Subject: robot arm for moving sheets

Hello,

We supply handling units to machine builders, who fit them beside their presses and stacking machines. They need a six-axis industrial robot arm with a vacuum gripper, to lift thin sheets off one stack and lay them on another. We expect to take 800 a year.

The sheets measure about 250 × 450 mm and weigh up to 1 kg, and some have cut-outs. Suction at 0.3 bar below atmosphere comes by hose from the machine. A sheet must be let go within 0.5 s. If the mains fail, neither the arm nor the sheet may drop.

The wrist must carry 5 kg, gripper included, with its centre up to 120 mm ahead of the flange face and 60 mm off its axis. Some customers fit tools of their own, so the flange must follow ISO 9409-1-40-4-M6.

The centre of the wrist must work out to at least 1,200 mm from the upright axis. The arm must swing through at least 270° at 130°/s, and its shoulder must reach the same speed. With a bare flange, the wrist must tilt 115° each way, and the flange must turn at 600°/s. If the control fails at full speed, the swing, shoulder, elbow and wrist tilt must be caught at the ends of their travel.

The unit is anchored to a concrete floor, within a circle of 700 mm. Some customers will instead bolt the arm to a frame with four M16 threads on a 240 mm square. The complete unit may weigh 220 kg at most. Protection is IP54.

Drives and safety circuits sit in the customer's 400 V three-phase cabinet. The arm must unplug from it at the foot.

Please send us your proposal.

---

**1. Loads at the joints**

The worst case is the arm stretched level with 5 kg, 120 mm ahead of the flange. Masses are estimates.

- Shoulder: link arm 16 kg at 0.3 m, elbow unit 23 kg at 0.65 m, forearm 7 kg at 1.1 m, load 5 kg at 1.46 m and hoses 3 kg at 0.8 m give about 365 N m. With the forearm tipped down a little, its offset adds to the lever and makes this 375 N m.
- Elbow: about 105 N m in that tipped pose.
- Wrist tilt: 5 × 9.81 × √(0.235² + 0.06²) = 11.9 N m, and about 13 N m with the fork.
- Flange: 5 × 9.81 × 0.06 = 2.9 N m.
- Swing: about 45 kg m² to accelerate.

**2. Reach with a bent elbow**

Links of 520 and 540 mm on a 140 mm shoulder offset would just touch 1,200 mm, but with the arm straight, where it cannot move in or out quickly. I take 600 mm and 620 mm, with the forearm 120 mm above the elbow axis. Full reach is 140 + 600 + √(620² + 120²) = 1,372 mm. At 1,200 mm the elbow is still bent by about 60°.

**3. Swing axis with the cables through its middle**

A motor on the axis would block the cable way, and cables led round the outside would need a loop for 310° of swing. So the motor stands 85 mm off the axis and drives a hollow reducer through a 32:104 gear pair. A fixed tube of 48 mm bore carries the trunk. The trunk is clamped on the axis above the column, so its straight stretch of about 0.32 m is only twisted: 155° / 0.32 m is about 480° a metre. The cable is chosen for 600°.

**4. Shoulder and elbow without a counterbalance**

A spring or gas strut would relieve the shoulder, but it adds pivots and takes room beside the column. The 1.5 kW motor gives 4.8 × 3 × 41 = 590 N m before losses, and the reducer is rated at 412 N m, against 375 N m. I leave the strut out, unless the weighed parts call for it.

| Axis | Static need, N m | Rated / peak, N m | Ratio |
|---|---|---|---|
| 1 swing | 0 | 400 / 1,100 | 106 |
| 2 shoulder | 375 | 412 / 1,029 | 123 |
| 3 elbow | 105 | 207 / 600 | 81 |
| 4 forearm roll | 13 | 34 / 96 | 80 |
| 5 tilt | 13 | 29 / 56 | 80 |
| 6 flange | 2.9 | 7 / 23 | 50 |

The reducers' own main bearings carry the tilting loads; on axis 5, a ball bearing in the fork's other cheek shares them. Nine M10 screws hold the link arm at the shoulder by friction: 9 × 48 kN × 0.15 × 0.044 m = 2,850 N m, 2.8 times the peak. Hardened washers protect the aluminium under their heads.

**5. Wrist motors behind the elbow**

Three 1.4 kg motors at the wrist would add 4.2 × 9.81 × 0.73 = 30 N m at the shoulder and take it to 405 of 412 N m. They sit in a row behind the elbow instead. Three nested shafts run forward from there: belts drive the outer two, and the inner one is splined into its motor. Mitre gears and a third belt take the drive on into a fork. Both forearm belts are tensioned by sliding their motors 1.5 mm each way. The wrist belt has an eccentric idler.

**6. Catching an overrun**

At 154°/s the stretched arm holds ½ × 45 × 2.69² = 163 J, and somewhat more with the rotor. Steel against steel would stop it in a millimetre or two. Polyurethane buffers 42 mm long, squeezed by half, spread the stop over 21 mm. The estimated end force is 23 to 25 kN. A drive that still pushes adds up to 1,100 × 21 / 164 = 141 J on the swing, whose buffers are met 164 mm off the axis. So the cabinet's safety circuit must read resolvers 1 to 5 through a second channel of the resolver board, apart from the control's, and cut the drives ahead of the buffers, which costs some travel. Resolver 4 counts because axis 4 also shifts the tilt. Axes 1, 2 and 3 each have two buffers, dovetailed into steel plates; those of axis 3 are only 20 mm long. On the tilt axis, a sleeved pin runs in a groove. Axes 4 and 6 have no stop.

**7. A gripper for sheets with holes**

With a few large cups, one cut-out loses a large share of the grip. I use 96 bellows cups of 11 mm, each with a restrictor, so open cups leak little. Mouths of 9 mm give 96 × 64 mm² × 0.03 N/mm² = 184 N, against 10 N of sheet. The main valve is open without current and the vent valve shut, and a flap keeps air from running back. One output reverses both valves to let go.

**8. Grease, water and hoses**

The gear chambers hold semi-fluid grease behind lip seals, away from the belts. The connector box is welded, with a gasketed panel. The cable set loops past the shoulder in a sleeve and round the elbow in conduit. The suction hose runs on a rail above the arm, where a spring takes back the 150 mm that the wrist draws out.

**How the pieces are made, at 800 a year**

- Column, link arm, arm housing, forearm tube, wrist housing and fork: A356-T6, sand-cast and milled. Cores make them hollow, except for the fork, and patterns suit this volume. They need about 1.2° of draft and 3 mm of stock on machined faces.
- Base: ductile iron, sand-cast. Its mass is low down and does not move.
- Spur gears: 16MnCr5, hobbed and case-hardened, with room for the hob to run out.
- Shafts, idler eccentric and tool flange: C45, turned. The long hollow shafts are drawn tube, machined only at their ends.
- Gear housing, belt cheek, motor plate, cable tube and hose spigots: 6061-T6, turned or milled.
- Covers, brackets and gripper sheets: DC01, S235, S355, 304 or 5052, laser-cut, and bent or rolled where needed.
- Stop plates and finger: S355, laser-cut and drilled, and the finger ground on both faces. Buffers: moulded rubber.
- Gripper tray and cable block: acetal, milled.
- Floor plate: S235, 25.4 mm, plasma-cut.
- Return spring: coiled spring steel. Panel gasket: die-cut foam. Resolver board: FR4, etched and assembled.

**Bought**

Motors with resolvers and brakes, reducers, mitre gears, pulleys, belts, bearings, seals, valves, cups, connectors, hose holders and screws.

**Assembly and service**

1. Fit reducers 1 and 2 with their wheels into the column. Lower it onto the base and bolt it from beneath.
2. Add the finger, brackets, motors 1 and 2, and the link arm.
3. Build the wrist on the bench, then the arm housing with reducers, forearm, wrist, belts and motors.
4. Bolt the arm to the link arm. Lay the harness, then close the panel and covers.
5. Set the robot on the anchored plate, located by a round and a diamond pin. Add the hose guide and gripper.

The forearm belts are checked through two plugged 22 mm holes. Each gear chamber has a fill and a drain port; reducer 4 has a single one. Gauge notches at every joint restore its zero.

**Check against the brief**

- Sheet of 1 kg within 5 kg: open. The gripper comes to about 3.7 kg by estimate, which leaves about 1.3 kg for the sheet, a share of the hose and the catches named below. To be weighed.
- Sheets with cut-outs: open. An uncut sheet covers all the cups, which span 198 × 396 mm. How far the suction falls with some of them open has to be worked out from their restrictors and your machine's air flow, which I need from you.
- Load centre: for the load alone, met by estimate on every axis but the shoulder. There 375 of 412 N m leaves only 9% on estimated masses, so it stays open: the parts must be weighed, and lightened or given the strut if the sum exceeds 412. With this gripper, the return spring also pulls on the hose, by estimate with up to 75 N when it is fully drawn out. At 0.1 m from the flange axis that can add 7.5 N m to axis 6, beyond its rated 7 N m, so this is to be tested. The controller must then keep axes 4 to 6 where the pull stays under (7 − 2.9) / 0.1 = 41 N; whether that leaves enough movement for stacking is to be tested.
- Reach 1,200 mm: met, 1,372 mm.
- Swing 270°: met, 310°, of which the cut-off may take 20° at each end. Speed 130°/s: met, 154°/s on both axes. Tilt 115°: open. The range is 130° each way, but the 15° left for the cut-off pass in 0.04 s at the full 384°/s. Whether it acts in time is to be tested.
- Flange 600°/s: met, 721°/s. The inner shaft then turns at 721 / 6 × 50 = 6,000 rpm. Its whirling speed is estimated at 8,500 rpm, to be tested.
- Holding without mains: met for the arm, missed for the sheet. The shoulder brake holds 9 × 123 = 1,107 N m against 375, the elbow's 4.5 × 81 = 365 against 105 and the tilt's 1 × 80 = 80 against 13. How long the sheet stays on once suction fails is to be tested. With a cut-out, open cups soon bleed the little vacuum behind the flap, and the sheet drops. Spring-closed catches must hold its edges from below and open only under power, from an output of their own. The gripper has less than 0.3 kg to spare for them, and must be lightened if they weigh more. Their shape, their drive and their way under a sheet that lies on the stack have to be worked out.
- Release in 0.5 s: about 0.3 s by estimate with the catches already open, to be tested.
- Overrun: missed until the resolver board has its second channel, whose circuit, supply and lines to the cabinet have to be worked out. The stops themselves are to be tested, above all the root of the swing finger, which the blow also twists: 23 kN × 24 mm = 552 N m on 26 × 18.2 mm gives about 280 MPa, and S355 yields in shear at about 200. The finger must be made thicker and its slot wider first. The load alone brings ½ × 0.29 × 6.7² = 6.5 J to the tilt's 8 mm pin, whose sleeve is 3.5 mm thick; the pin's bending has to be worked out. The long buffers are renewed after a full-speed blow. The elbow's range ends at −13° on its lower side. With −15°, only about half a degree would be expected to remain between a motor socket and the link arm. The buffer acts 2° sooner and leaves about 2.5°, which costs only elbow travel.
- Floor circle 700 mm: met, 620 mm. Six M8 studs hold the plate; whether they hold through an overrun is to be tested.
- Frame with M16 on 240 mm: met, by four 17.5 mm holes on that square. ISO flange: met, with four M6 and a 6 mm pin hole on a 40 mm circle, a 25 mm centre and a 50 mm rim.
- Mass 220 kg: met by estimate, 193 kg.
- IP54: to be tested.
- Unplugging at the foot: met, with one motor and one data socket. The cabinet's earth lead is held by a screw.

One more limit remains. With this gripper fitted, half a turn of axis 4 or 6 wraps its hose round the wrist, so the controller must narrow those ranges.

The model that follows still lacks the catches, the second resolver channel and the thicker finger. These and the cabinet's cut-off hold up its release, since without them a sheet or the arm could strike someone.

design.py (build123d, millimetres) builds the pieces and their assembly, and ends with product, the parts list, where each made piece names the folder of its shop programs. Its other words: bodies: what moves as one, the first standing still; joins: how the copies of a body hold; joints: a tree, each at 0 in the pose drawn; holds_by: the pair that keeps a setting, or hand, or load; stops: copies that meet at the end of a range; couples: gears, screws, belts and cables; springs: their two ends; cables: drawn only; order: each copy with the way it comes from, and how far; show: about six seconds of the product at work; stands: false if it is held, hung or bolted down; mounted: what a wall, door or bench holds; yearly: how many are made in a year; spec: the ratings, loads, sizes and flows of such a product; drives: what moves each axis; tools: tool points with their payload; unit: two parts of one bought reducer or screw; harnesses: wires and cables with their ends, holds and runs, cut to length. Part 1 of 6:

FILE: design.py
"""Six-axis industrial arm of the 5 kg class with an in-line wrist, on a floor plate, with a vacuum gripper and its hoses.

Every link is drawn in its own frame: x toward the tool, y along the pitch axes, toward the motors' side.
"""
import math
from collections import namedtuple
from functools import cache

from build123d import *


# ---------------------------------------------------------------- axes
PLATE_T = 25.4
SHOULDER_X, SHOULDER_Z = 140, 400
LINK_L, ELBOW_OFFSET, FOREARM_L, FLANGE_L = 600, 120, 620, 115
POSE = {"A1": -11, "A2": -121.5, "A3": 118, "A4": -15, "A5": 68.5, "A6": -5}
LIMITS = {"A1": (-155, 155), "A2": (-180, 65), "A3": (-13, 158), "A4": (-350, 350), "A5": (-130, 130), "A6": (-350, 350)}

BASE = Pos(0, 0, PLATE_T) * Rot(0, 0, 180 - POSE["A1"])
COLUMN = BASE * Rot(0, 0, POSE["A1"])
LINK = COLUMN * Pos(SHOULDER_X, 0, SHOULDER_Z) * Rot(0, POSE["A2"], 0)
ARM = LINK * Pos(LINK_L, 0, 0) * Rot(0, POSE["A3"], 0) * Pos(0, 0, ELBOW_OFFSET)
ROLL = ARM * Rot(POSE["A4"], 0, 0)
WRIST = ROLL * Pos(FOREARM_L, 0, 0)
TILT = WRIST * Rot(0, POSE["A5"], 0)
TOOL = TILT * Pos(FLANGE_L, 0, 0) * Rot(POSE["A6"], 0, 0) * Rot(0, 90, 0)

X, Y, Z = Vector(1, 0, 0), Vector(0, 1, 0), Vector(0, 0, 1)
ON = (Align.CENTER, Align.CENTER, Align.MIN)
CUT = Mode.SUBTRACT
STOCK, DRAFT, LEAD_IN, PLAY, TIGHT = 3, 1.2, 0.5, 0.04, 0.02
SEAL_CONE = (2.5, 3.5)  # what enters a lip seal begins so much smaller, and grows over this length
PITCH = {3: 0.5, 4: 0.7, 5: 0.8, 6: 1, 8: 1.25, 10: 1.5, 16: 2}
CLEAR = {3: 3.4, 4: 4.5, 5: 5.5, 6: 6.6, 8: 9, 10: 11, 16: 17.5}
CAP_HEAD = {3: (5.5, 2.5), 4: (7, 3), 5: (8.5, 4), 6: (10, 5), 8: (13, 6), 10: (16, 8)}

# ---------------------------------------------------------------- kinds of feature; "on" is a plane whose z points out of the metal
Holes = namedtuple("Holes", "on points d depth kind through sink point", defaults=("drill", False, None, 0.18))  # point: the drill's cone, in diameters
Seat = namedtuple("Seat", "on steps cored", defaults=(0,))  # steps: (diameter, depth, is a fit)
Facing = namedtuple("Facing", "on d inner boss high", defaults=(0, False, 2 * STOCK + 0.5))  # boss: the inner circle stays as a spigot
Pocket = namedtuple("Pocket", "on length width r depth")
Slots = namedtuple("Slots", "on points d travel depth")  # the cutter travels along x
BackFaces = namedtuple("BackFaces", "on r sweep")  # a disc cutter comes in to r behind a flange, and swings so far each way between its four ribs
DISC_D, DISC_W, BACK_STOCK = 32, 6, 2
Turned = namedtuple("Turned", "outer inner", defaults=((),))  # (diameter, z) from the lower end up
Sheet = namedtuple("Sheet", "t outline holes bends windows radius", defaults=((), (), (), None))  # x runs along the middle of the folded sheet
Gear = namedtuple("Gear", "module teeth z0 z1 shift", defaults=(0,))
BACKLASH, FLAT_DEPTH = 0.08, 1


def plane(origin, z, x=None):
    return Plane(origin, x_dir=x or (Y if abs(Vector(z).X) > 0.9 else X), z_dir=z)


def polar(r, angle):
    return r * math.cos(math.radians(angle)), r * math.sin(math.radians(angle))


def circle(pcd, count, start=None):
    return [polar(pcd / 2, (180 / count if start is None else start) + 360 * k / count) for k in range(count)]


def corners(x, y):
    return [(x, y), (-x, y), (-x, -y), (x, -y)]


def oblong(x0, x1, y0, y1, r):
    return [(x0, y0, r), (x1, y0, r), (x1, y1, r), (x0, y1, r)]


def spot(frame, origin, z, x=None):
    return frame * plane(origin, z, x).location


def heads(frame, holes, lift=0):
    """Where the screws of a hole pattern bear, lift above its face."""
    return [frame * holes.on.location * Pos(*p, lift) for p in holes.points]


def stepped(z, *steps, inside=False, edge=LEAD_IN):
    """A turned outline from z through (diameter, up to z) steps, its free corners chamfered."""
    way, out = -1 if inside else 1, []
    for k, (d, top) in enumerate(steps):
        low, high = (edge if not 0 <= n < len(steps) or way * (d - steps[n][0]) > 4 * edge else 0 for n in (k - 1, k + 1))
        out += [(d - 2 * way * low, z), (d, z + low)] if low else [(d, z)]
        out += [(d, top - high), (d - 2 * way * high, top)] if high else [(d, top)]
        z = top
    return out


def rounded(points):
    """A face through (x, y, corner radius) points."""
    with BuildSketch(mode=Mode.PRIVATE) as sketch:
        area = sum(a[0] * b[1] - b[0] * a[1] for a, b in zip(points, [*points[1:], points[0]]))
        Polygon(*[p[:2] for p in points][::1 if area > 0 else -1], align=None)
        for x, y, r in (p for p in points if len(p) > 2 and p[2]):
            fillet(sketch.vertices().sort_by_distance((x, y, 0))[0], r)
    return sketch.face()


def hull(*circles):
    """The face that a band encloses round (x, y, radius) circles, listed anticlockwise; one of negative radius presses on its back."""
    pairs = list(zip(circles, [*circles[1:], circles[0]]))
    ways = [math.degrees(math.atan2(b[1] - a[1], b[0] - a[0]) - math.acos((a[2] - b[2]) / math.dist(a[:2], b[:2]))) for a, b in pairs]
    rim = lambda c, angle: Vector(c[:2]) + Vector(polar(c[2], angle))
    edges = []
    for k, (a, b) in enumerate(pairs):
        middle = ways[k - 1] + (ways[k] - ways[k - 1]) % math.copysign(360, a[2]) / 2
        edges += [Edge.make_three_point_arc(rim(a, ways[k - 1]), rim(a, middle), rim(a, ways[k])), Edge.make_line(rim(a, ways[k]), rim(b, ways[k]))]
    return Face(Wire(edges))


def spin(outline, on=Plane.XY, mode=Mode.ADD):
    """Revolves a closed (diameter, z[, corner radius]) outline about the plane's z."""
    section = on.location * Plane.XZ.location * rounded([(p[0] / 2, *p[1:]) for p in outline])
    return revolve(section, Axis(on.origin, on.z_dir), mode=mode)


def turn(shape, on=Plane.XY, mode=Mode.ADD):
    inner = shape.inner or [(0, shape.outer[0][1]), (0, shape.outer[-1][1])]
    return spin([*shape.outer, *inner[::-1]], on, mode)


def rod(d, z0, z1, on=Plane.XY, mode=Mode.ADD):
    return extrude(on.offset(z0).location * Face(Wire.make_circle(d / 2)), z1 - z0, dir=on.z_dir, mode=mode)


def slab(face, z0, z1, on=Plane.XY, mode=Mode.ADD):
    return extrude(on.offset(z0).location * face, z1 - z0, dir=on.z_dir, mode=mode)


def drawn(face, y0, y1, draft=DRAFT, mode=Mode.ADD):
    """An (x, z) outline at y0, tapering toward y1 so that it leaves the sand."""
    smaller = Face(face.outer_wire().offset_2d(-abs(y1 - y0) * math.tan(math.radians(draft))))
    return loft([Plane.XZ.offset(-y0).location * face, Plane.XZ.offset(-y1).location * smaller], ruled=True, mode=mode)


def hexagon(flats):
    return rounded(circle(flats / math.cos(math.pi / 6), 6, 0))


def roof(on, pull, height):
    """Ends the part in a ridge along the parting, height above a face that stands square to it."""
    for way in (1, -1):
        split(bisect_by=Plane(on.offset(height).origin, z_dir=on.z_dir + pull * way * math.tan(math.radians(DRAFT))), keep=Keep.BOTTOM)


def lead_ins(seat):
    """The steps of a seat as (diameter, top, depth, is a fit, chamfer)."""
    tops, above = [0, *(s[1] for s in seat.steps)], [math.inf, *(s[0] for s in seat.steps)]
    return [(d, top, depth, fit, LEAD_IN if fit and top <= 45 and wider - d >= 5 else 0) for (d, depth, fit), top, wider in zip(seat.steps, tops, above)]


def drilled_depth(holes):
    return holes.depth + (0 if holes.through or holes.kind == "drill" else 3 * PITCH[holes.d] if holes.kind == "tap" else 1)


def drilled_d(holes):
    return round(holes.d - (PITCH[holes.d] if holes.kind == "tap" else 0.2 * (holes.kind == "ream")), 2)


def disc_paths(faces):
    return [Edge.make_three_point_arc(*(polar(faces.r + DISC_D / 2, middle + way * faces.sweep) for way in (-1, 0, 1))) for middle in range(45, 360, 90)]


def machine(*features):
    """Cuts faces, seats, pockets, slots and holes from the part that is being built."""
    for f in features:
        if isinstance(f, Facing):
            inner = f.inner if f.boss else 0
            spin([(inner, 0), (f.d, 0), (f.d, f.high), (inner, f.high)], f.on, CUT)
        elif isinstance(f, Pocket):
            slab(rounded(oblong(-f.length / 2, f.length / 2, -f.width / 2, f.width / 2, f.r)), -f.depth, 0, f.on, CUT)
        elif isinstance(f, Slots):
            for x, y in f.points:
                slab(hull((x - f.travel / 2, y, f.d / 2), (x + f.travel / 2, y, f.d / 2)), -f.depth, 2, f.on, CUT)
        elif isinstance(f, BackFaces):
            for arc in disc_paths(f):
                slab(Face(arc.offset_2d(DISC_D / 2)), 0, DISC_W, f.on, CUT)
        elif isinstance(f, Seat):
            wall = [p for d, top, depth, _, c in lead_ins(f) for p in ([(d + 2 * c, -top), (d, -top - c)] if c else [(d, -top)]) + [(d, -depth)]]
            spin([(0, 0), *wall, (0, wall[-1][1])], f.on, CUT)
        else:
            core, deep = drilled_d(f), drilled_depth(f)
            wall = [(f.sink[0], 1), (f.sink[0], -f.sink[1]), (f.d, -f.sink[1])] if f.sink else [(f.d, 1)]
            wall += [(f.d, -f.depth)] + [(core, -f.depth), (core, -deep)] * (deep > f.depth)
            drill = spin([(0, 1), *wall, (0, -deep - (0 if f.through else f.point * core))], mode=Mode.PRIVATE)
            add([f.on.location * Pos(*p) * drill for p in f.points], mode=CUT)


def flank(module, teeth, backlash, shift=0):
    """(radius, half the tooth's angle) up an involute flank of 20 degrees."""
    pitch, pressure = module * teeth / 2, math.radians(20)
    base, root, tip = pitch * math.cos(pressure), pitch + (shift - 1.25) * module, pitch + (shift + 1) * module
    involute = lambda r: math.tan(a := math.acos(min(base / r, 1))) - a
    half = (module * (math.pi / 2 + 2 * shift * math.tan(pressure)) - backlash) / (2 * pitch) + involute(pitch)
    low = max(base, root)
    return [(r, math.degrees(half - involute(r))) for r in [root] * (root < base - 0.1) + [low if root < base - 0.1 else root, (low + tip) / 2, tip]]


def cut_teeth(gear):
    """Cuts the gaps of a spur gear from its blank; a tooth stands on +x."""
    side, step = flank(gear.module, gear.teeth, BACKLASH, gear.shift), 360 / gear.teeth
    up, down = [polar(r, a) for r, a in side], [polar(r, step - a) for r, a in side]
    mouth = polar(side[-1][0] + gear.module, step / 2)
    lines = [(up[-1], mouth), (mouth, down[-1]), (down[0], up[0])] + [(up[0], up[1]), (down[1], down[0])] * (len(side) > 3)
    gap = Face(Wire([Edge.make_three_point_arc(*up[-3:]), Edge.make_three_point_arc(*down[-3:]), *(Edge.make_line(*p) for p in lines)]))
    cutter = slab(gap, gear.z0, gear.z1, mode=Mode.PRIVATE)
    add([Rot(0, 0, step * k) * cutter for k in range(gear.teeth)], mode=CUT)


def tip_d(gear):
    return round(gear.module * (gear.teeth + 2 + 2 * gear.shift), 2)


def bend_radius(sheet):
    return sheet.radius or sheet.t


def bend_k(sheet):
    return 0.43 if bend_radius(sheet) > sheet.t else 0.38


def allowance(sheet):
    """The flat length of a square bend."""
    return math.pi / 2 * (bend_radius(sheet) + bend_k(sheet) * sheet.t)


def unfolded(sheet, x):
    return x - (2 * bend_radius(sheet) + sheet.t - allowance(sheet)) * sum(1 if x > at else 0.5 if x == at else 0 for at, _ in sheet.bends)


def blank(sheet):
    """The flat of a sheet piece, with its holes and windows."""
    flat = lambda points: points if isinstance(points, Face) else rounded([(unfolded(sheet, p[0]), *p[1:]) for p in points])
    holes = [Wire.make_circle(d / 2, Plane((unfolded(sheet, x), y, 0))) for x, y, d in sheet.holes]
    return Face(flat(sheet.outline).outer_wire(), holes + [flat(w).outer_wire() for w in sheet.windows])


def fold(sheet):
    """Adds a sheet piece: its first leg lies on z = 0, and its square bends run along y."""
    flat, place, start, pieces = slab(blank(sheet), 0, sheet.t, mode=Mode.PRIVATE).solid(), Location(), -1000, []
    for at, angle in [*sheet.bends, (2000, 0)]:
        end = unfolded(sheet, at) - allowance(sheet) / 2
        leg = (flat & Solid.make_box(end - start, 2000, 200, Plane((start, -1000, -100)))).solid()
        pieces.append(place * leg)
        if angle:
            centre = Vector(end, 0, sheet.t + bend_radius(sheet) if angle > 0 else -bend_radius(sheet))
            pieces.append(place * Solid.revolve(leg.faces().sort_by(Axis.X)[-1], abs(angle), Axis(centre, (0, -angle, 0))))
            place *= Pos(centre) * Rot(0, -angle, 0) * Pos(-centre) * Pos(-allowance(sheet), 0, 0)
            start = end + allowance(sheet)
    add(pieces[0].fuse(*pieces[1:]) if sheet.bends else pieces[0])


# ---------------------------------------------------------------- reducers and motors; a reducer's z runs from its output face inward
Reducer = namedtuple("Reducer", "out_d body_d flange_d pilot_d body_z head_z seat_z length case_pcd case_n case_m out_pcd out_n out_m journal_d")
REDUCER = {
    1: Reducer(170, 190, 222, 182, 6, 30, 56, 70, 208, 12, 8, 136, 9, 10, 68),
    2: Reducer(118, 135, 159, 136, 7, 29, 49, 65, 148, 16, 6, 88, 9, 10, 26),
    3: Reducer(94, 112, 133, 113, 7, 27, 45, 62, 123, 16, 5, 72, 9, 8, 30),
    4: Reducer(64, 74, 94, 72, 4, 8, 23, 59, 85, 20, 4, 44, 8, 5, 30),
    5: Reducer(62, 66, 80, 66, 8.5, 11.5, 22.5, 30, 73, 12, 3, 51, 18, 4, 20),
    6: Reducer(42, 48, 62, 48, 3, 5, 21, 26.5, 56, 12, 3, 35, 8, 3, 10),
}
Dowel = namedtuple("Dowel", "d length angle")  # between the screws of an output, half in it and half in what it drives
# A pilot centres each hub, and one pin clocks it; those of the link arm are diamond pins, which leave the distance from the pilot free
OUTPUT_DOWELS = {2: Dowel(10, 24, 80), 3: Dowel(8, 20, 80), 6: Dowel(4, 12, 180)}
DIAMOND_LAND, DIAMOND_PLAY = 0.3, 0.02  # the width of a diamond pin's two lands, in diameters, and their play in a reamed hole
Motor = namedtuple("Motor", "side length flange_t pilot_d pcd screw shaft_d shaft_l cap_d cap_l sockets")  # sockets: (across, along, plug)
Plug = namedtuple("Plug", "d thread length")
POWER_PLUG, SMALL_PLUG = Plug(23, 20, 52), Plug(19, 17, 42)
SOCKET_L, SOCKET_THREAD_L, PILOT_L = 20, 8, 3
MAIN_MOTOR = Motor(94, 180, 10, 80, 100, 6, 19, 40, 30, 10, ((-14, 120, POWER_PLUG), (13, 163, SMALL_PLUG)))
MOTOR_SEAL = (MAIN_MOTOR.shaft_d, 32, 7)  # in the front shield of motors 1 and 2, which stand in the grease
ELBOW_MOTOR = MAIN_MOTOR._replace(side=92, length=138, cap_d=64, cap_l=20, sockets=((24, 92, POWER_PLUG), (20, 124, SMALL_PLUG)))
WRIST_MOTOR = Motor(55, 106, 7, 40, 63, 4, 14, 36, 53, 16, ((11, 98, SMALL_PLUG), (-11, 98, SMALL_PLUG)))
QUILL_MOTOR = WRIST_MOTOR._replace(shaft_l=3)  # its shaft is hollow and splined
SWIVEL = {1: 0, 2: 90, 3: -75, 4: 0}
BEARINGS = {  # sealed and greased for life, but for the three open ones through which the wrist's grease reaches its lip seals
    "679": (9, 14, 4.5), "685": (5, 11, 5), "688": (8, 16, 5), "6003": (17, 35, 10), "6004": (20, 42, 12), "6802": (15, 24, 5), "6804": (20, 32, 7), "6805": (25, 37, 7),
    "6813": (65, 85, 10),
}
HOUSED = {name: outside - 0.005 for name, (_, outside, _) in BEARINGS.items()}  # K7 seats, each with a shoulder
FLOATING, END_ROOM = {name: outside + 0.02 for name, (_, outside, _) in BEARINGS.items()}, 1  # G7 seats, in which the outer ring finds its own place
KEY_W, KEY_PROUD = 6, 2.5  # DIN 6885 key on shafts of 17 to 22: h9 in a JS9 keyway, the snug fit that a reversing drive needs


def case_ring(n):
    return circle(REDUCER[n].case_pcd, REDUCER[n].case_n)


def output_ring(n):
    return circle(REDUCER[n].out_pcd, REDUCER[n].out_n)


def dowel_at(n):
    return polar(REDUCER[n].out_pcd / 2, OUTPUT_DOWELS[n].angle)


def grease_port(origin, way, depth):
    return Holes(plane(origin, way), [(0, 0)], 8, depth, "tap", True)


# A blade gauge drops into both notches of a joint at A2 = -90, A3 = 90 and 0 on the other axes; so the resolvers are given their zero
def zero_notch(on, r, angle, length=6):
    return Slots(plane(on.origin, on.z_dir, on.x_dir.rotate(Axis((0, 0, 0), on.z_dir), angle)), [(r + length / 2, 0)], 3.175, length, 3)


# Polyurethane buffers of 95 Shore A are dovetailed into the stop plates of axes 1 to 3, and are met just beyond the range. At full speed the stretched arm with its load
# and rotor brings 170 J about axis 1 and 190 J about axis 2; a long buffer takes that when squeezed by 50 and 52 %, with 23 and 25 kN
# The elbow's buffers are short and thick, and the lug meets its buffer early: so the arm comes to rest before motor 5 reaches the link arm
Buffer = namedtuple("Buffer", "width length neck foot t")  # it is as thick as its plate
OVERRUN, LUG_OVERRUN, STOP_T, ELBOW_STOP_T, DOVETAIL_DEPTH = 2, 1, 19.05, 25.4, 7
LONG_BUFFER, SHORT_BUFFER = Buffer(28, 42, 14, 18, STOP_T), Buffer(24, 20, 10, 14, ELBOW_STOP_T)
BUFFER = {1: LONG_BUFFER, 2: LONG_BUFFER, 3: SHORT_BUFFER}
CONTACT_WASHER_T = 0.6  # a serrated washer lies in the bare spot face under each earth lug


def dovetail(buffer, half, more=0):
    side = [(buffer.length, half, 1), (buffer.length, buffer.neck / 2 + more, 1), (buffer.length + DOVETAIL_DEPTH, buffer.foot / 2 + more, 1)]
    return side + [(x, -y, r) for x, y, r in side[::-1]]


def stop_head(buffer, seat):
    """The end of a stop plate behind a buffer, anticlockwise; the seat lies on the buffer's face, and its x points into it."""
    back, half = buffer.length + 2 * DOVETAIL_DEPTH, buffer.width / 2 + 1
    return [(*tuple((seat * Pos(x, y)).position)[:2], r) for x, y, r in [(back, half, 3), *dovetail(buffer, half), (back, -half, 3)]]


def flank_seat(a, b, turned, inset, shift=0):
    """Where the side from a to b of an anticlockwise outline meets its buffer; the shift counts from its middle toward b."""
    side = Vector(b[:2]) - Vector(a[:2])
    return Rot(0, 0, turned) * Pos(Vector(a[:2]) + side / 2) * Rot(0, 0, math.degrees(math.atan2(side.Y, side.X)) - 90) * Pos(-inset, shift)


def label_field(body, outline, y0, y1):
    """Sinks a field 1 deep into the side of a casting that looks along y."""
    add(slab(rounded(outline), -y1, -y0, Plane.XZ, Mode.PRIVATE) - Pos(0, -1, 0) * body, mode=CUT)


def motor_holes(on, motor, depth=12, through=False):
    return Holes(on, circle(motor.pcd, 4), motor.screw, depth, "tap", through)


# ---------------------------------------------------------------- base
FOOT_HALF, FOOT_REAR, FOOT_T, FOOT_BOLT = 147, 172, 20, 120
COVER_R, COVER_T, COVER_Z = 147, 1.52, (20.5, 220)
DECK_Z, DECK_T, SPIGOT_H = 166, 20, 4
PEDESTAL_D, PEDESTAL_BORE = (190, 184), (166, 160)  # at the foot and at the deck; the wall is over half as thick as the foot that feeds it
POST_R = COVER_R - COVER_T
STOP_POST_ANGLE, STOP_Z = 134, 201  # the rear posts carry the stop of axis 1
POSTS = ((0, 44), (STOP_POST_ANGLE, 36), (-STOP_POST_ANGLE, 36))
POST_WEB_T, POST_WEB_TOP = 16, 160  # webs tie the rear posts to the pedestal, so that only their last 41 stand free
COVER_SCREWS = [(angle, z) for angle in (5, STOP_POST_ANGLE, 360 - STOP_POST_ANGLE, 355) for z in (32, 194)]
TUBE_D, TUBE_L, TUBE_COLLAR = 55, 132, (62, 4)
EYE_AT, EARTH_AT = (-155, 132), (-88, 134)
HOOD_X, HOOD_HALF, HOOD_TOP, HOOD_T = (-118, -186), 85, 198, 1.9
HOLDER_PITCH, HOLDER_H, HOLDER_FOOT, HOLDER_SCREW = 52, 24, 7, 4

foot_top, deck = plane((0, 0, FOOT_T), Z), plane((0, 0, DECK_Z + SPIGOT_H), Z)
FOOT_HOLES = Holes(plane((0, 0, 0), -Z), corners(FOOT_BOLT, FOOT_BOLT), CLEAR[16], FOOT_T, through=True)
DECK_HOLES = Holes(plane((0, 0, DECK_Z - DECK_T - 2), -Z), output_ring(1), CLEAR[10], DECK_T + 10, through=True, sink=(18, 2))
HOOD_HOLES = Holes(FOOT_HOLES.on, [(x, y) for x in (-130, -160) for y in (68, -68)], CLEAR[4], FOOT_T, through=True, sink=(8, 6))
FOOT_SEAT = FOOT_T - 2
FOOT_SEATS = [Seat(plane((*p, FOOT_T), Z), [(36, FOOT_T - FOOT_SEAT, False)], CLEAR[16]) for p in FOOT_HOLES.points]
DRAIN_GROOVE = Slots(plane((30, -112, 0), -Z, Y), [(0, 0)], 9.525, 76, 3)  # lets out water that comes down the cables
ROUND_PIN_AT, DIAMOND_PIN_AT, FOOT_PIN, FOOT_PIN_PROUD = (70, 104), (-20, -124), (8, 30), 14  # a round pin locates the foot, and a diamond pin clocks it
DOWEL_HOLES = Holes(foot_top, [ROUND_PIN_AT, DIAMOND_PIN_AT], FOOT_PIN[0], FOOT_T, "ream", True)
from_below = lambda holes: holes._replace(on=FOOT_HOLES.on, points=[(x, -y) for x, y in holes.points])
BASE_HOLDER = plane((-106, 0, FOOT_T), Z, Y)
BASE_HOLDER_HOLES = Holes(BASE_HOLDER, circle(HOLDER_PITCH, 2, 0), HOLDER_SCREW, 7, "tap")
COVER_HOLES = [Holes(plane((*polar(POST_R, a), z), (*polar(1, a), 0), Z), [(0, 0)], 5, 10, "tap") for a, z in COVER_SCREWS]
STOP_SEATS = [Facing(plane((*polar(134, way * STOP_POST_ANGLE), STOP_Z), Z, (*polar(1, way * STOP_POST_ANGLE), 0)), 50) for way in (1, -1)]
STOP_HOLES = Holes(Plane.XY.offset(STOP_Z), [tuple(seat.on.from_local_coords((0, y)))[:2] for seat in STOP_SEATS for y in (9, -9)], 8, 17, "tap")
BASE_UNDER = [Pocket(plane(((FOOT_HALF - FOOT_REAR) / 2, 0, -2 * STOCK), -Z), FOOT_HALF + FOOT_REAR + 20, 2 * FOOT_HALF + 20, 32, 2 * STOCK), FOOT_HOLES, DECK_HOLES,
    HOOD_HOLES, from_below(DOWEL_HOLES), DRAIN_GROOVE]
BASE_ABOVE = [
    Facing(deck, 196),
    Seat(deck, [(REDUCER[1].out_d, SPIGOT_H, True), (TUBE_COLLAR[0], SPIGOT_H + TUBE_COLLAR[1], True), (52, 28, False)]),
    *STOP_SEATS, STOP_HOLES, *FOOT_SEATS, BASE_HOLDER_HOLES, Holes(foot_top, [EYE_AT], 8, 13, "tap"), Holes(foot_top, [EARTH_AT], 6, 11, "tap"),
]


@cache
def base_casting():
    with BuildPart() as part:
        extrude(Pos(0, 0, -STOCK) * rounded(oblong(-FOOT_REAR, FOOT_HALF, -FOOT_HALF, FOOT_HALF, 24)), FOOT_T + STOCK, taper=2)
        top = DECK_Z + SPIGOT_H + STOCK
        spin([(0, 10), (198, 10), (198, FOOT_T), (PEDESTAL_D[0], FOOT_T, 3), (PEDESTAL_D[1], top), (0, top)])  # pedestal
        for angle, width in POSTS:
            post = lambda z, x, half: Rot(0, 0, angle) * Pos(0, 0, z) * rounded(oblong(x, COVER_R + 10, -half, half, 3))
            add(loft([post(FOOT_T - 1, 118, width / 2 + 3), post(204, 124, width / 2 - 1)], mode=Mode.PRIVATE) & rod(2 * POST_R, 0, 210, mode=Mode.PRIVATE))
        for angle in (STOP_POST_ANGLE, -STOP_POST_ANGLE):
            loft([Rot(0, 0, angle) * Pos(0, 0, z) * rounded(oblong(86, 130, -half, half, 0)) for z, half in ((FOOT_T - 1, POST_WEB_T / 2 + 3), (POST_WEB_TOP, POST_WEB_T / 2))])
            fillet(part.edges(Select.NEW), 3)
    return part.part


@cache
def base_core():
    with BuildPart() as part:
        spin([(0, -40), (PEDESTAL_BORE[0] - 4, -40), (PEDESTAL_BORE[0], -STOCK), (PEDESTAL_BORE[1], DECK_Z - DECK_T - 2, 3), (0, DECK_Z - DECK_T - 2)])
        slab(rounded(oblong(-32, 32, FOOT_T + 1, 100, 14)), 60, 125, plane((0, 0, 0), -X, -Y))  # cable window
    return part.part


def make_base():
    with BuildPart() as part:
        add(base_casting())
        add(base_core(), mode=CUT)
        machine(*BASE_UNDER, *BASE_ABOVE, *COVER_HOLES)
    return part.part


# ---------------------------------------------------------------- rotating column
RIM_Z, RIM_R, RIM_TOP, CONE_TOP = DECK_Z + REDUCER[1].seat_z, 150, 251, 304
SHOULDER_R, SHOULDER_FAR, SHOULDER_FACE = 96, -50, 105
A2_OUT_Y, MOTOR_1_Z = -59, 310
PINION = Gear(1.25, 32, -61, -45)
WHEEL_1, WHEEL_2 = Gear(1.25, 104, 0, 14), Gear(1.25, 96, 0, 14)
MOTOR_1_ANGLE, MOTOR_2_ANGLE = 122, 198
MOTOR_1_AT = polar(PINION.module * (PINION.teeth + WHEEL_1.teeth) / 2, MOTOR_1_ANGLE)
MOTOR_2_AT = Vector(SHOULDER_X, SHOULDER_Z) + Vector(polar(PINION.module * (PINION.teeth + WHEEL_2.teeth) / 2, MOTOR_2_ANGLE))
PORT_BOSSES, PORT_BOSS_Y = [(0, 60), (0, -60)], 111
FORK_PAD_X, FORK_PAD_Y, FORK_PAD_Z = 44, 149, 233
FINGER_X, FINGER_ROOT, FINGER_T = 154, 126, 18.2
FINGER_SLOT = FINGER_T + 0.1  # the finger is ground on both faces, and sits in a slot of the rim, whose walls take the blow
GAUGE_LUG = plane((-127, 87, 232), Z)

rim_face, shoulder_far = plane((0, 0, RIM_Z), -Z), plane((SHOULDER_X, SHOULDER_FAR, SHOULDER_Z), -Y)
shoulder_axis = plane((SHOULDER_X, 0, SHOULDER_Z), Y)
MOTOR_1 = plane((*MOTOR_1_AT, MOTOR_1_Z), Z, -X)
MOTOR_2 = plane((MOTOR_2_AT.X, SHOULDER_FACE, MOTOR_2_AT.Y), Y, -Z)
A2_SEAT = A2_OUT_Y + REDUCER[2].seat_z - SHOULDER_FAR
CASE_1_HOLES = Holes(rim_face, case_ring(1), 8, 16, "tap")
CASE_2_HOLES = Holes(shoulder_far.offset(-A2_SEAT), case_ring(2), 6, 17, "tap")
BRACKET_HOLES = Holes(plane((0, 0, RIM_TOP), Z), [(-133, -24), (-133, -46)], 6, 16, "tap")
BLOCK_HOLES = Holes(plane((0, 0, RIM_TOP), Z), [(-139, 15), (-139, 31)], 5, 12, "tap")
STAY_HOLES = Holes(plane((0, 0, MOTOR_1_Z), Z), [(-52, 6), (-72, 6)], 5, 9, "tap")
COLUMN_EARTH = Holes(plane((-53, MOTOR_1_AT[1] + 45, 278), Y), [(7, 0), (-7, 0)], 5, 10, "tap", sink=(12, CONTACT_WASHER_T))
FINGER_HOLES = Holes(plane((FINGER_ROOT, 0, 0), X), [(0, 228.5), (0, 241.5)], 6, 18, "tap")
FINGER_SEAT = [
    Holes(rim_face, [(FINGER_ROOT + 2.5, way * (FINGER_SLOT / 2 - 2.5)) for way in (1, -1)], 8, 28, through=True),
    Pocket(plane((FINGER_ROOT + 18, 0, RIM_Z), -Z), 36, FINGER_SLOT, 5, 29),
]
FIXTURE_HOLES = Holes(rim_face, corners(100, 90)[:3], CLEAR[6], 28, through=True)  # the column is bolted down by them while its top is machined
STOP_2_HOLES = Holes(shoulder_far, [(-101, -55), (-82, -71), (-58, -82)], 10, 19, "tap")
COLUMN_GAUGE_HOLE = Holes(GAUGE_LUG, [(0, 0)], 4, GAUGE_LUG.origin.Z - RIM_Z, "tap", True)
FORK_HOLES = [Holes(plane((0, way * FORK_PAD_Y, FORK_PAD_Z), Y * way), circle(2 * FORK_PAD_X, 2, 0), 10, 16, "tap") for way in (1, -1)]
PORTS_1 = [grease_port((0, -62, CONE_TOP - 1), Z, 13), grease_port((0, -RIM_R, 239), -Y, 11)._replace(through=False)]
DRAIN_1 = Holes(PORTS_1[1].on, [(0, 0)], 6.8, 67, through=True)
PORTS_2 = Holes(shoulder_axis.offset(PORT_BOSS_Y), PORT_BOSSES, 8, 29, "tap", True)
COLUMN_UNDER = [
    Facing(rim_face, 336, 160),
    Seat(rim_face, [(REDUCER[1].pilot_d, 16, True), (138, 44, False), (FLOATING["6813"], 55 + END_ROOM, True)], 58), Seat(rim_face.offset(-55 - END_ROOM), [(68, 9, True)], 58),
    CASE_1_HOLES, FIXTURE_HOLES, *FINGER_SEAT, zero_notch(rim_face, RIM_R - 5, 180),
]
COLUMN_ABOVE = [
    Pocket(plane((MOTOR_1_AT[0], 56, MOTOR_1_Z + 6), Z), 97, 150, 10, 6),
    Pocket(plane((-135, -20, RIM_TOP + 6), Z), 44, 170, 10, 6),
    Seat(MOTOR_1, [(MAIN_MOTOR.pilot_d, 4, True), (47, 64, False)]),
    motor_holes(MOTOR_1, MAIN_MOTOR), BRACKET_HOLES, BLOCK_HOLES, STAY_HOLES,
]
COLUMN_FAR = [
    Facing(shoulder_far, 262, 150, high=9),
    Seat(shoulder_far, [(166, A2_SEAT, False), (REDUCER[2].pilot_d, A2_SEAT + 18, True)], 126),
    Seat(shoulder_far.offset(-118), [(48, 4, False), (FLOATING["6004"], 17 + END_ROOM, True)]), STOP_2_HOLES, zero_notch(shoulder_far, 82, 0, 16),
]
COLUMN_NEAR = [
    Pocket(MOTOR_2.offset(4), 100, 100, 10, 4),
    Seat(MOTOR_2, [(MAIN_MOTOR.pilot_d, 4, True), (47, 64, False)]),
    motor_holes(MOTOR_2, MAIN_MOTOR), PORTS_2, COLUMN_EARTH,
]


def column_neck(wall=0):
    rows = ((246, 100, 52), (266, 114, 62), (286, 136, 76), (322, 176, 86))  # height, front, motor side
    section = lambda front, near: rounded([(20 + wall, wall - 44, 8), (front - 2, wall - 44, 14), (front, 0, 0), (front - 3, near, 44 - wall), (20 + wall, near, 8)])
    return loft([Pos(0, 0, z) * section(front - 1.5 * wall, near - 1.2 * wall) for z, front, near in rows], mode=Mode.PRIVATE)


@cache
def column_casting():
    mx, mz = MOTOR_2_AT.X, MOTOR_2_AT.Y
    cheek = hull((SHOULDER_X, SHOULDER_Z, SHOULDER_R + 1), (mx - 34, mz + 34, 16), (mx - 34, mz - 58, 16), (100, 314, 18))
    with BuildPart() as shoulder:
        drawn(cheek, 0, SHOULDER_FACE - 6)
        fillet(shoulder.faces().sort_by(Axis.Y)[-1].edges(), 9)
        drawn(cheek, 0, SHOULDER_FAR - STOCK)
        spin([(0, 90), (168, 90), (168, SHOULDER_FACE - 6.5), (154, SHOULDER_FACE - 1, 10), (0, SHOULDER_FACE - 1)], shoulder_axis)
        for x, z in PORT_BOSSES:
            spin([(0, 95), (23, 95), (20, PORT_BOSS_Y, 2), (0, PORT_BOSS_Y)], plane((SHOULDER_X + x, 0, SHOULDER_Z + z), Y))
            fillet(shoulder.edges(Select.NEW), 3)
        drawn(rounded(oblong(mx - 47, mx + 47, mz - 47, mz + 47, 12)), 85, SHOULDER_FACE + STOCK)
        for lug in ([(165, 440, 4), (214, 440, 4), (213, 490, 7), (165, 495, 4)], [(170, 345, 4), (170, 316, 4), (192, 318, 6), (207, 345, 4)]):
            drawn(rounded(lug), 0, 20)
            drawn(rounded(lug), 0, SHOULDER_FAR - STOCK)
    with BuildPart() as part:
        spin([(0, RIM_Z - 8), (2 * RIM_R, RIM_Z - 8), (2 * RIM_R, RIM_TOP - 5, 3), (218, RIM_TOP, 9), (164, CONE_TOP - 4, 14), (0, CONE_TOP + 7)])
        add(column_neck())
        fillet(part.edges(Select.NEW), 8)
        add(shoulder.part)
        pedestal = rounded(oblong(MOTOR_1_AT[0] - 48, MOTOR_1_AT[0] + 48, 232, MOTOR_1_Z + 5, 5))
        with BuildPart(mode=Mode.PRIVATE) as block:
            drawn(pedestal, 0, MOTOR_1_AT[1] + 45)
            fillet(block.faces().sort_by(Axis.Y)[-1].edges(), 2)
            drawn(pedestal, 0, -6, 20)
        add(block.part)
        for reach in (44, -62):
            drawn(rounded(oblong(-143, -114, 236, RIM_TOP + 3.5, 2)), 0, reach)  # pad of the cable brackets
        drawn(rounded(oblong(-135, -100, RIM_Z - 12, GAUGE_LUG.origin.Z + 0.5, 2)), 60, 95)
        for way in (1, -1):
            drawn(rounded(oblong(130, FINGER_X, RIM_Z - 12, RIM_TOP - 2, 2)), 0, 54 * way)
            for x in (FORK_PAD_X, -FORK_PAD_X):
                drawn(rounded(oblong(x - 18, x + 18, RIM_Z - 12, RIM_TOP - 5.5, 2)), 122 * way, FORK_PAD_Y * way)
        drawn(rounded([(146, 314, 5), (112, 327, 8), (78, 325, 5), (90, 304, 7)]), 110, 85, 4, CUT)
        roof(rim_face, Y, 2 * STOCK - 0.3)
    return part.part


@cache
def column_cores():
    with BuildPart() as lower:  # gear chamber of axis 1, with the cable way
        add(column_neck(9))
        slab(rounded(oblong(31, 90, -34, 72, 8)), 315, 330)
        rod(186, -60, 110, shoulder_axis, CUT)
        slab(hull(*((*p, 14) for p in STOP_2_HOLES.points)), -31, 0, shoulder_far, CUT)
        slab(Pos(*MOTOR_1_AT) * rounded(oblong(-40, 40, -50, 35, 8)), 250, MOTOR_1_Z - 19)
        slab(rounded(oblong(-14, 14, -7, 7, 6)), -17, 0, COLUMN_EARTH.on, CUT)
        spin([(0, 240), (240, 240), (240, 250), (102, 250), (102, 292), (76, 292), (76, 350), (0, 350)], mode=CUT)
        spin([(0, RIM_Z - 45), (176, RIM_Z - 45), (176, RIM_Z + 13), (168, RIM_Z + 16), (168, 268, 10), (146, 292, 8), (102, 292, 5), (102, RIM_Z + 41), (60, RIM_Z + 41),
            (60, 480), (0, 480)])
    with BuildPart() as upper:  # gear chamber of axis 2
        spin([(0, -120), (156, -120), (160, SHOULDER_FAR - STOCK), (160, -13), (128, -13), (128, 16), (172, 24, 6), (172, 66, 8), (120, 86, 8), (64, 86, 4), (58, 70, 3),
            (0, 70)], shoulder_axis)
        slab(rounded(oblong(-36, 30, -38, 38, 12)), -66, -18, MOTOR_2)
    return [lower.part, upper.part]


def make_column():
    with BuildPart() as part:
        add(column_casting())
        add(column_cores(), mode=CUT)
        machine(*COLUMN_UNDER, *COLUMN_ABOVE, *COLUMN_FAR, *COLUMN_NEAR, CASE_2_HOLES, COLUMN_GAUGE_HOLE, FINGER_HOLES, *FORK_HOLES, *PORTS_1, DRAIN_1)
    return part.part


# ---------------------------------------------------------------- link arm
LINK_NEAR, LINK_PARTING, LINK_FAR = -76, -122, -146
HUB_D, HUB_ROOM_D, HUB_FLOOR = 140, 114, -84
# At 48 and 30 kN a screw these washers press with 170 and 160 MPa, and the hubs hold 2850 and 1460 N m by friction alone
HUB_WASHER = {2: (10.5, 22, 3), 3: (8.4, 18, 3)}
A3_OUT_Y = -54
HUB_CAST = A3_OUT_Y + SPIGOT_H + STOCK
LINK_ROWS = [(20, -62, 34, 62), (85, -58, 29, 62), (155, -47, 21, 58), (235, -38, 13, 55), (330, -31, 10, 53), (410, -32, 12, 54), (496, -41, 18, 57),
    (580, -56, 28, 61)]  # x, front, crease, back
LINK_HOLDERS = [plane((x, LINK_FAR, z), -Y, X.rotate(Axis.Y, -rise).cross(Y)) for x, z, rise in ((300, 13, 7), (350, 8, -20))]
LINK_COVER_RING = circle(126, 4)

hub_far = [plane((x, LINK_FAR, 0), -Y) for x in (0, LINK_L)]
hub_near = [plane((0, A2_OUT_Y + SPIGOT_H, 0), Y), plane((LINK_L, A3_OUT_Y + SPIGOT_H, 0), Y)]
HUB_2_HOLES = Holes(plane((0, HUB_FLOOR, 0), -Y), output_ring(2), CLEAR[10], 32, through=True, sink=(HUB_WASHER[2][1] + 1, 3))
HUB_3_HOLES = Holes(plane((LINK_L, HUB_FLOOR, 0), -Y), output_ring(3), CLEAR[8], 32, through=True, sink=(HUB_WASHER[3][1] + 1, 6))
HUB_DOWEL_HOLES = [Holes(on.offset(-SPIGOT_H), [dowel_at(n)], OUTPUT_DOWELS[n].d, OUTPUT_DOWELS[n].length / 2 + 1, "ream") for on, n in zip(hub_near, (2, 3))]
# The link is bolted to its fixture by these holes; the heads lie below the seats
LINK_FIXTURE_HOLES = Holes(plane((LINK_L / 2, HUB_CAST, 0), Y), corners(LINK_L / 2, 14), CLEAR[6], HUB_CAST - HUB_FLOOR, through=True)
LINK_FIXTURE_SINKS = Holes(LINK_FIXTURE_HOLES.on, LINK_FIXTURE_HOLES.points, 18, 17, point=0.3)
LINK_COVER_HOLES = [Holes(on, LINK_COVER_RING, 4, 10, "tap") for on in hub_far]
LINK_HOLDER_HOLES = [Holes(on, circle(HOLDER_PITCH, 2, 0), HOLDER_SCREW, 7, "tap") for on in LINK_HOLDERS]
LINK_FAR_SIDE = [*(Facing(on, HUB_D + 12, HUB_ROOM_D - 6) for on in hub_far), HUB_2_HOLES, HUB_3_HOLES, *LINK_COVER_HOLES, *LINK_HOLDER_HOLES]
BUFFER_BOSS, GAUGE_BOSS = plane((530, -68, 47), Y), plane((506, -54, 3), Y)
# These pads and the lug strike the buffers; each is drawn about its own axis
PAD_2, PAD_3 = [(52, -24, 6), (122, -48, 6), (123, -12, 6), (56, -7, 6)], [(-116, -16, 9), (-78, -10, 9), (-78, 19, 9), (-108, 19, 9)]
LUG_3, LUG_3_ANGLE = [(60, 0, 3), (85, 0, 2), (82, 20, 6), (55, 34, 3)], 77
LINK_NEAR_SIDE = [
    *(Facing(on, HUB_D + 6, high=HUB_CAST + STOCK - on.origin.Y) for on in hub_near),
    *(Seat(on, [(REDUCER[n].out_d, SPIGOT_H, True)]) for on, n in zip(hub_near, (2, 3))), *HUB_DOWEL_HOLES,
    Holes(BUFFER_BOSS, [(0, 0)], 8, 10, "tap"), Holes(GAUGE_BOSS, [(0, 0)], 5, 9, "tap"),
    *(zero_notch(on, HUB_D / 2 - 6, angle) for on, angle in zip(hub_near, (90, -90))),
]


def link_section(x, front, crease, back, wall=0):
    r = 7 if not wall else 4
    points = [(LINK_NEAR - wall, front + 3 + wall, r), (LINK_NEAR - wall, crease - wall / 4, 12), (LINK_NEAR - 22 - 0.6 * wall, back - 1 - wall, r), (LINK_PARTING, back - wall, 0),
              (LINK_FAR + 1.6 * wall, back - 4 - wall, r), (LINK_FAR + 1.6 * wall, front + 4 + wall, r), (LINK_PARTING, front + wall, 0)]
    return Plane.YZ.offset(x).location * rounded(points)


@cache
def link_casting():
    with BuildPart() as part:
        label_field(loft([link_section(*row) for row in LINK_ROWS]), [(148, 27, 2), (242, 18, 2), (244, 42, 2), (150, 49, 2)], -110, -70)
        for on in hub_near:
            spin([(0, LINK_FAR - STOCK), (HUB_D - 1.5, LINK_FAR - STOCK), (HUB_D, LINK_PARTING), (HUB_D - 4, HUB_CAST), (0, HUB_CAST)], plane((on.origin.X, 0, 0), Y, Z))
        drawn(rounded(PAD_2), LINK_NEAR - 3, SHOULDER_FAR - 1.5, 3)
        fillet(part.edges(Select.NEW), 3)
        drawn(Pos(LINK_L, 0) * rounded(PAD_3), LINK_NEAR - 3, GAUGE_BOSS.origin.Y, 15)
        fillet(part.edges(Select.NEW), 4)
        spin([(0, LINK_PARTING - BUFFER_BOSS.origin.Y), (27, LINK_PARTING - BUFFER_BOSS.origin.Y), (22, 0, 2), (0, 0)], BUFFER_BOSS)
        for reach in (-51, LINK_PARTING - 6):
            drawn(Pos(LINK_L, 0) * Rot(0, 0, LUG_3_ANGLE) * rounded(LUG_3), LINK_PARTING, reach)
        spin([(0, -4), (17, -4), (14, 2, 1), (0, 2)], plane((518, LINK_NEAR, -27), Y))
    return part.part


@cache
def link_core():
    with BuildPart() as part:
        loft([link_section(*row, wall=7) for row in LINK_ROWS])
        for x in (0, LINK_L):
            rod(HUB_D - 6, LINK_FAR, LINK_NEAR, plane((x, 0, 0), Y, Z), CUT)
            spin([(0, LINK_FAR - 40), (HUB_ROOM_D - 3, LINK_FAR - 40), (HUB_ROOM_D, LINK_FAR - STOCK), (HUB_ROOM_D, HUB_FLOOR, 2), (0, HUB_FLOOR)], plane((x, 0, 0), Y, Z))
            slab(rounded(oblong(-130, -98, -30, 36, 8)), abs(x - 60) - 22, abs(x - 60) + 22, Plane.YZ)
    return part.part


def make_link_arm():
    with BuildPart() as part:
        add(link_casting())
        add(link_core(), mode=CUT)
        machine(LINK_FIXTURE_HOLES, LINK_FIXTURE_SINKS, *LINK_FAR_SIDE, *LINK_NEAR_SIDE)
    return part.part


# ---------------------------------------------------------------- arm housing; its origin lies on axis 4, above axis 3
ARM_REAR, ARM_FRONT, ARM_D, ARM_FLANGE_T, MOTOR_PLATE_T = -52, 220, 102, 10, 10
ARM_WALL = 10  # half as thick as the bosses and the belt chamber's wall, which it joins

DRUM_D, DRUM_FAR, DRUM_NEAR, MOTOR_3_Y = 152, -46, 55, 45
BELT_CENTRES, MOTOR_ROW_ANGLE = 58.5, -12
WRIST_MOTOR_AT = {4: polar(BELT_CENTRES, MOTOR_ROW_ANGLE), 5: polar(-BELT_CENTRES, MOTOR_ROW_ANGLE), 6: (0, 0)}
ARM_ROWS = [(ARM_REAR - 2 * STOCK + 20 * k, v) for k, v in enumerate((0, 0, 0, 0, 0.01, 0.1, 0.31, 0.58, 0.82, 0.96, 1, 1, 1))]  # x, how round
RAIL_Z, RAIL_POSTS = 58, (-2, 116)
SIDE_BOSSES, SIDE_BOSS_Y, SIDE_BOSS_Z = (126, 163), 66, -21
CLAMP_4_AT, OUTER_BEARING_X = (-21, -13.3), -16
SIGHT_D, SIGHT_HEAD = 22, (28, 2)  # through these holes the belts are led on and plucked
ARM_RING = [polar(45.5, a + b) for a in (45, 135, 225, 315) for b in (-24, 0, 24)]

arm_rear, arm_front = plane((ARM_REAR, 0, 0), -X, -Y), plane((ARM_FRONT, 0, 0), X)
elbow_axis, drum_far = plane((0, 0, -ELBOW_OFFSET), Y), plane((0, DRUM_FAR, -ELBOW_OFFSET), -Y)
MOTOR_3 = plane((0, MOTOR_3_Y, -ELBOW_OFFSET), Y, Z)
A3_SEAT = A3_OUT_Y + REDUCER[3].seat_z - DRUM_FAR
CASE_3_HOLES = Holes(drum_far.offset(-A3_SEAT), case_ring(3), 5, 14, "tap")
PLATE_HOLES = Holes(arm_rear, [(s * y, s * z) for s in (1, -1) for y, z in ((WRIST_MOTOR_AT[5][0], 22), (-8, 35), (20, 36))], 4, 10, "tap")
PLATE_PINS = Holes(arm_rear, [(5, 37), (-5, -37)], 4, 8, "ream")  # a round pin and a diamond pin centre motor 6 on the shafts
ARM_FLANGE_HOLES = Holes(arm_front, ARM_RING, CLEAR[4], ARM_FLANGE_T, through=True)
ARM_NECK_D, ARM_SCREW_SEATS = 80, BackFaces(plane((ARM_FRONT - ARM_FLANGE_T, 0, 0), -X), 41, 20)  # the heads clear the cast neck by 2
SIDE_HOLES = [Holes(plane((0, way * SIDE_BOSS_Y, SIDE_BOSS_Z), Y * way), [(x, 0) for x in SIDE_BOSSES], 6, 15, "tap") for way in (1, -1)]
RAIL_HOLES = Holes(plane((0, 0, RAIL_Z), Z), [(x, 0) for x in RAIL_POSTS], 8, 26, "tap", True)
ARM_EARTH = Holes(plane((61, 36, -56), Y), [(7, 0), (-7, 0)], 5, 10, "tap", sink=(12, CONTACT_WASHER_T))
STOP_3_HOLES = Holes(drum_far, [(96, 26), (84, 47), (110, 52)], 8, 17, "tap")
GUSSET_BLOCK, GUSSET_POCKET = oblong(60, 124, -117, -28, 8), oblong(82, 107, -101, -65, 9)
GLAND_PLATE_HOLES, GLAND_AT = Holes(plane((0, 36, 0), Y), [(103, 108), (86, 108), (94, 58)], 4, 9, "tap"), (94.5, 87)
PORTS_3 = [grease_port(Vector(0, 23, -ELBOW_OFFSET) + way * (DRUM_D - 1) / 2, way, 11) for way in (-X, -Z)]
KEY_HOLE = Holes(plane((*CLAMP_4_AT, 45), Z), [(0, 0)], 8, 22, "tap", True)  # way to a pulley's clamp screw
SIGHT_SEATS = [plane((-31.5, 34, 32), Z), plane((-34.5, -40, 41), Z)]
SIGHT_HOLES = [Seat(on.offset(9), [(SIGHT_HEAD[0] + 1, 9, False), (SIGHT_D, 30, False)]) for on in SIGHT_SEATS]
ARM_FAR_SIDE = [
    Facing(drum_far, DRUM_D + 6, 120),
    Seat(drum_far, [(137, A3_SEAT, False), (REDUCER[3].pilot_d, A3_SEAT + 19, True)], 100), SIDE_HOLES[1],
    Pocket(plane((92, DRUM_FAR - 4, -82), -Y), 76, 82, 5, 4), STOP_3_HOLES, zero_notch(drum_far, DRUM_D / 2 - 8, 180, 8),
]
ARM_NEAR_SIDE = [
    Seat(elbow_axis.offset(DRUM_NEAR), [(134, DRUM_NEAR - MOTOR_3_Y, False), (ELBOW_MOTOR.pilot_d, 14, True), (42, 24, True), (34, 32, False)], 26),
    motor_holes(MOTOR_3, ELBOW_MOTOR), SIDE_HOLES[0], ARM_EARTH,
]
ARM_REAR_END = [
    Pocket(arm_rear.offset(2 * STOCK), 204, 108, 10, 2 * STOCK), Seat(arm_rear.offset(ARM_REAR - OUTER_BEARING_X), [(FLOATING["6804"], 7 + END_ROOM, True), (29, 13, False)], 22),
    PLATE_HOLES, PLATE_PINS,
]
ARM_FRONT_END = [Facing(arm_front, ARM_D + 8, 60), Seat(arm_front, [(74, 4, True)], 64), ARM_FLANGE_HOLES]


def arm_outline(roundness=0, wall=0):
    """Six-sided round the row of wrist motors, and all but a circle at the front."""
    r = ARM_D / 2 - wall
    boxy = [(2, 45 - wall, 14), (-92 + wall, 41.5 - wall, 14 - wall), (-92 + wall, -22 + 0.8 * wall, 14 - wall)]
    tubular = [(*polar(r / math.cos(math.pi / 6), a), r - 1) for a in (90, 150, 210)]
    half = [tuple(p + (q - p) * roundness for p, q in zip(a, b)) for a, b in zip(boxy, tubular)]
    return rounded(half + [(-y, -z, c) for y, z, c in half])


def ribs(outline, width):
    """Four ribs across a groove round the x axis, between which lie the pockets of a screw ring; they flare into the pockets' rear walls."""
    ring, rear, front = spin(outline, Plane.YZ, Mode.PRIVATE), outline[0][1], outline[-1][1]
    side = [(rear - 1, width / 2 + 9), (rear + 7, width / 2, 9), (front + 1, width / 2)]
    for on in (Plane.XY, Plane.XZ):
        add(ring & slab(rounded(side + [(x, -y, *r) for x, y, *r in side[::-1]]), -60, 60, on, Mode.PRIVATE))


@cache
def arm_casting():
    groove, flange = ARM_ROWS[-1][0], ARM_FRONT - ARM_FLANGE_T - BACK_STOCK
    with BuildPart() as part:
        label_field(loft([Plane.YZ.offset(x).location * arm_outline(k) for x, k in ARM_ROWS]), oblong(84, 168, 1, 22, 2), 20, 80)
        roof(arm_rear, Y, STOCK + 1.5)
        spin([(0, groove - 1), (98, groove - 1), (98, groove), (ARM_NECK_D, groove + 4, 3), (ARM_NECK_D, flange, 2), (ARM_D, flange), (ARM_D, ARM_FRONT + 5), (0, ARM_FRONT + 5)], Plane.YZ)
        roof(arm_front, Y, STOCK + 0.5)
        ribs([(70, groove - 2), (ARM_D - 1, groove - 2), (ARM_D - 1, flange + 2), (70, flange + 2)], 17)
        web = hull((0, -ELBOW_OFFSET, 70), (104, -24, 12), (-36, -24, 12))
        with BuildPart(mode=Mode.PRIVATE) as gusset:
            drawn(web, 0, 36)
            drawn(web, 0, -36)
            fillet([e for f in gusset.faces().filter_by(Axis.Y) for e in f.edges()], 8)
        add(gusset.part)
        for reach in (GLAND_PLATE_HOLES.on.origin.Y, DRUM_FAR - 2):
            drawn(rounded(GUSSET_BLOCK), 0, reach)
        drawn(rounded(GUSSET_POCKET), GLAND_PLATE_HOLES.on.origin.Y, 12, 3, CUT)
        for reach in (DRUM_NEAR - 3, DRUM_FAR + 1):
            drawn(rounded(oblong(-36, 36, -55, -30, 3)), 0, reach)
        spin([(0, DRUM_FAR - STOCK), (DRUM_D - 2.5, DRUM_FAR - STOCK), (DRUM_D, 0), (DRUM_D - 3, DRUM_NEAR, 3), (129, DRUM_NEAR), (127, MOTOR_3_Y + STOCK),
            (0, MOTOR_3_Y + STOCK)], elbow_axis)
        for x in RAIL_POSTS:
            rod(18, 30, RAIL_Z, Plane((x, 0, 0)))
            fillet(part.edges(Select.NEW), 3)
        for x in SIDE_BOSSES:
            spin([(0, -SIDE_BOSS_Y), (18, -SIDE_BOSS_Y), (26, 0), (18, SIDE_BOSS_Y), (0, SIDE_BOSS_Y)], plane((x, 0, SIDE_BOSS_Z), Y))
            fillet(part.edges(Select.NEW), 3)
    return part.part


@cache
def arm_cores():
    with BuildPart() as tunnel:  # belt chamber and shaft tunnel
        loft([Plane.YZ.offset(x).location * arm_outline(k, ARM_WALL + more) for x, k, more in (
            (-5, 0, 0), (15, 0, 0), (35, 0.06, 0), (65, 0.38, 0), (95, 0.8, 0), (125, 0.98, 0), (150, 1, 0), (174, 1, 2))])
        slab(hull((*WRIST_MOTOR_AT[4], 22), (*WRIST_MOTOR_AT[5], 22)), ARM_REAR - 40, OUTER_BEARING_X, Plane.YZ)
        rod(24, OUTER_BEARING_X - 3, 0, Plane.YZ)
        rod(66, 170, ARM_FRONT + 45, Plane.YZ)
    with BuildPart() as chamber:  # gear chamber of axis 3
        spin([(0, -90), (128, -90), (131, DRUM_FAR - STOCK), (131, -12), (107, -12), (107, 7), (115, 7), (116, 13), (132, 14, 4), (132, 33, 5), (116, 33, 3), (112, 27),
            (28, 25), (28, DRUM_NEAR), (26, 85), (0, 85)], elbow_axis)
    return [tunnel.part, chamber.part]


def make_arm_housing():
    with BuildPart() as part:
        add(arm_casting())
        add(arm_cores(), mode=CUT)
        machine(*ARM_FAR_SIDE, *ARM_NEAR_SIDE, *ARM_REAR_END, *ARM_FRONT_END, ARM_SCREW_SEATS, CASE_3_HOLES, GLAND_PLATE_HOLES, RAIL_HOLES, KEY_HOLE, *SIGHT_HOLES, *PORTS_3)
    return part.part


# ---------------------------------------------------------------- forearm tube, turned by axis 4
A4_OUT_X, TUBE_REAR, TUBE_FRONT, TUBE_FLANGE_T, TUBE_WEB = 327, 324, 508, 8, 11
STEADY_X = A4_OUT_X + 1.5  # the bearing that steadies the long shafts
WRIST_RING = [polar(42.5, a + b) for a in (45, 135, 225, 315) for b in (-28, -14, 0, 14, 28)]
WRIST_SPIGOT_D = 68

tube_rear, tube_front = plane((TUBE_REAR, 0, 0), -X), plane((TUBE_FRONT, 0, 0), X)
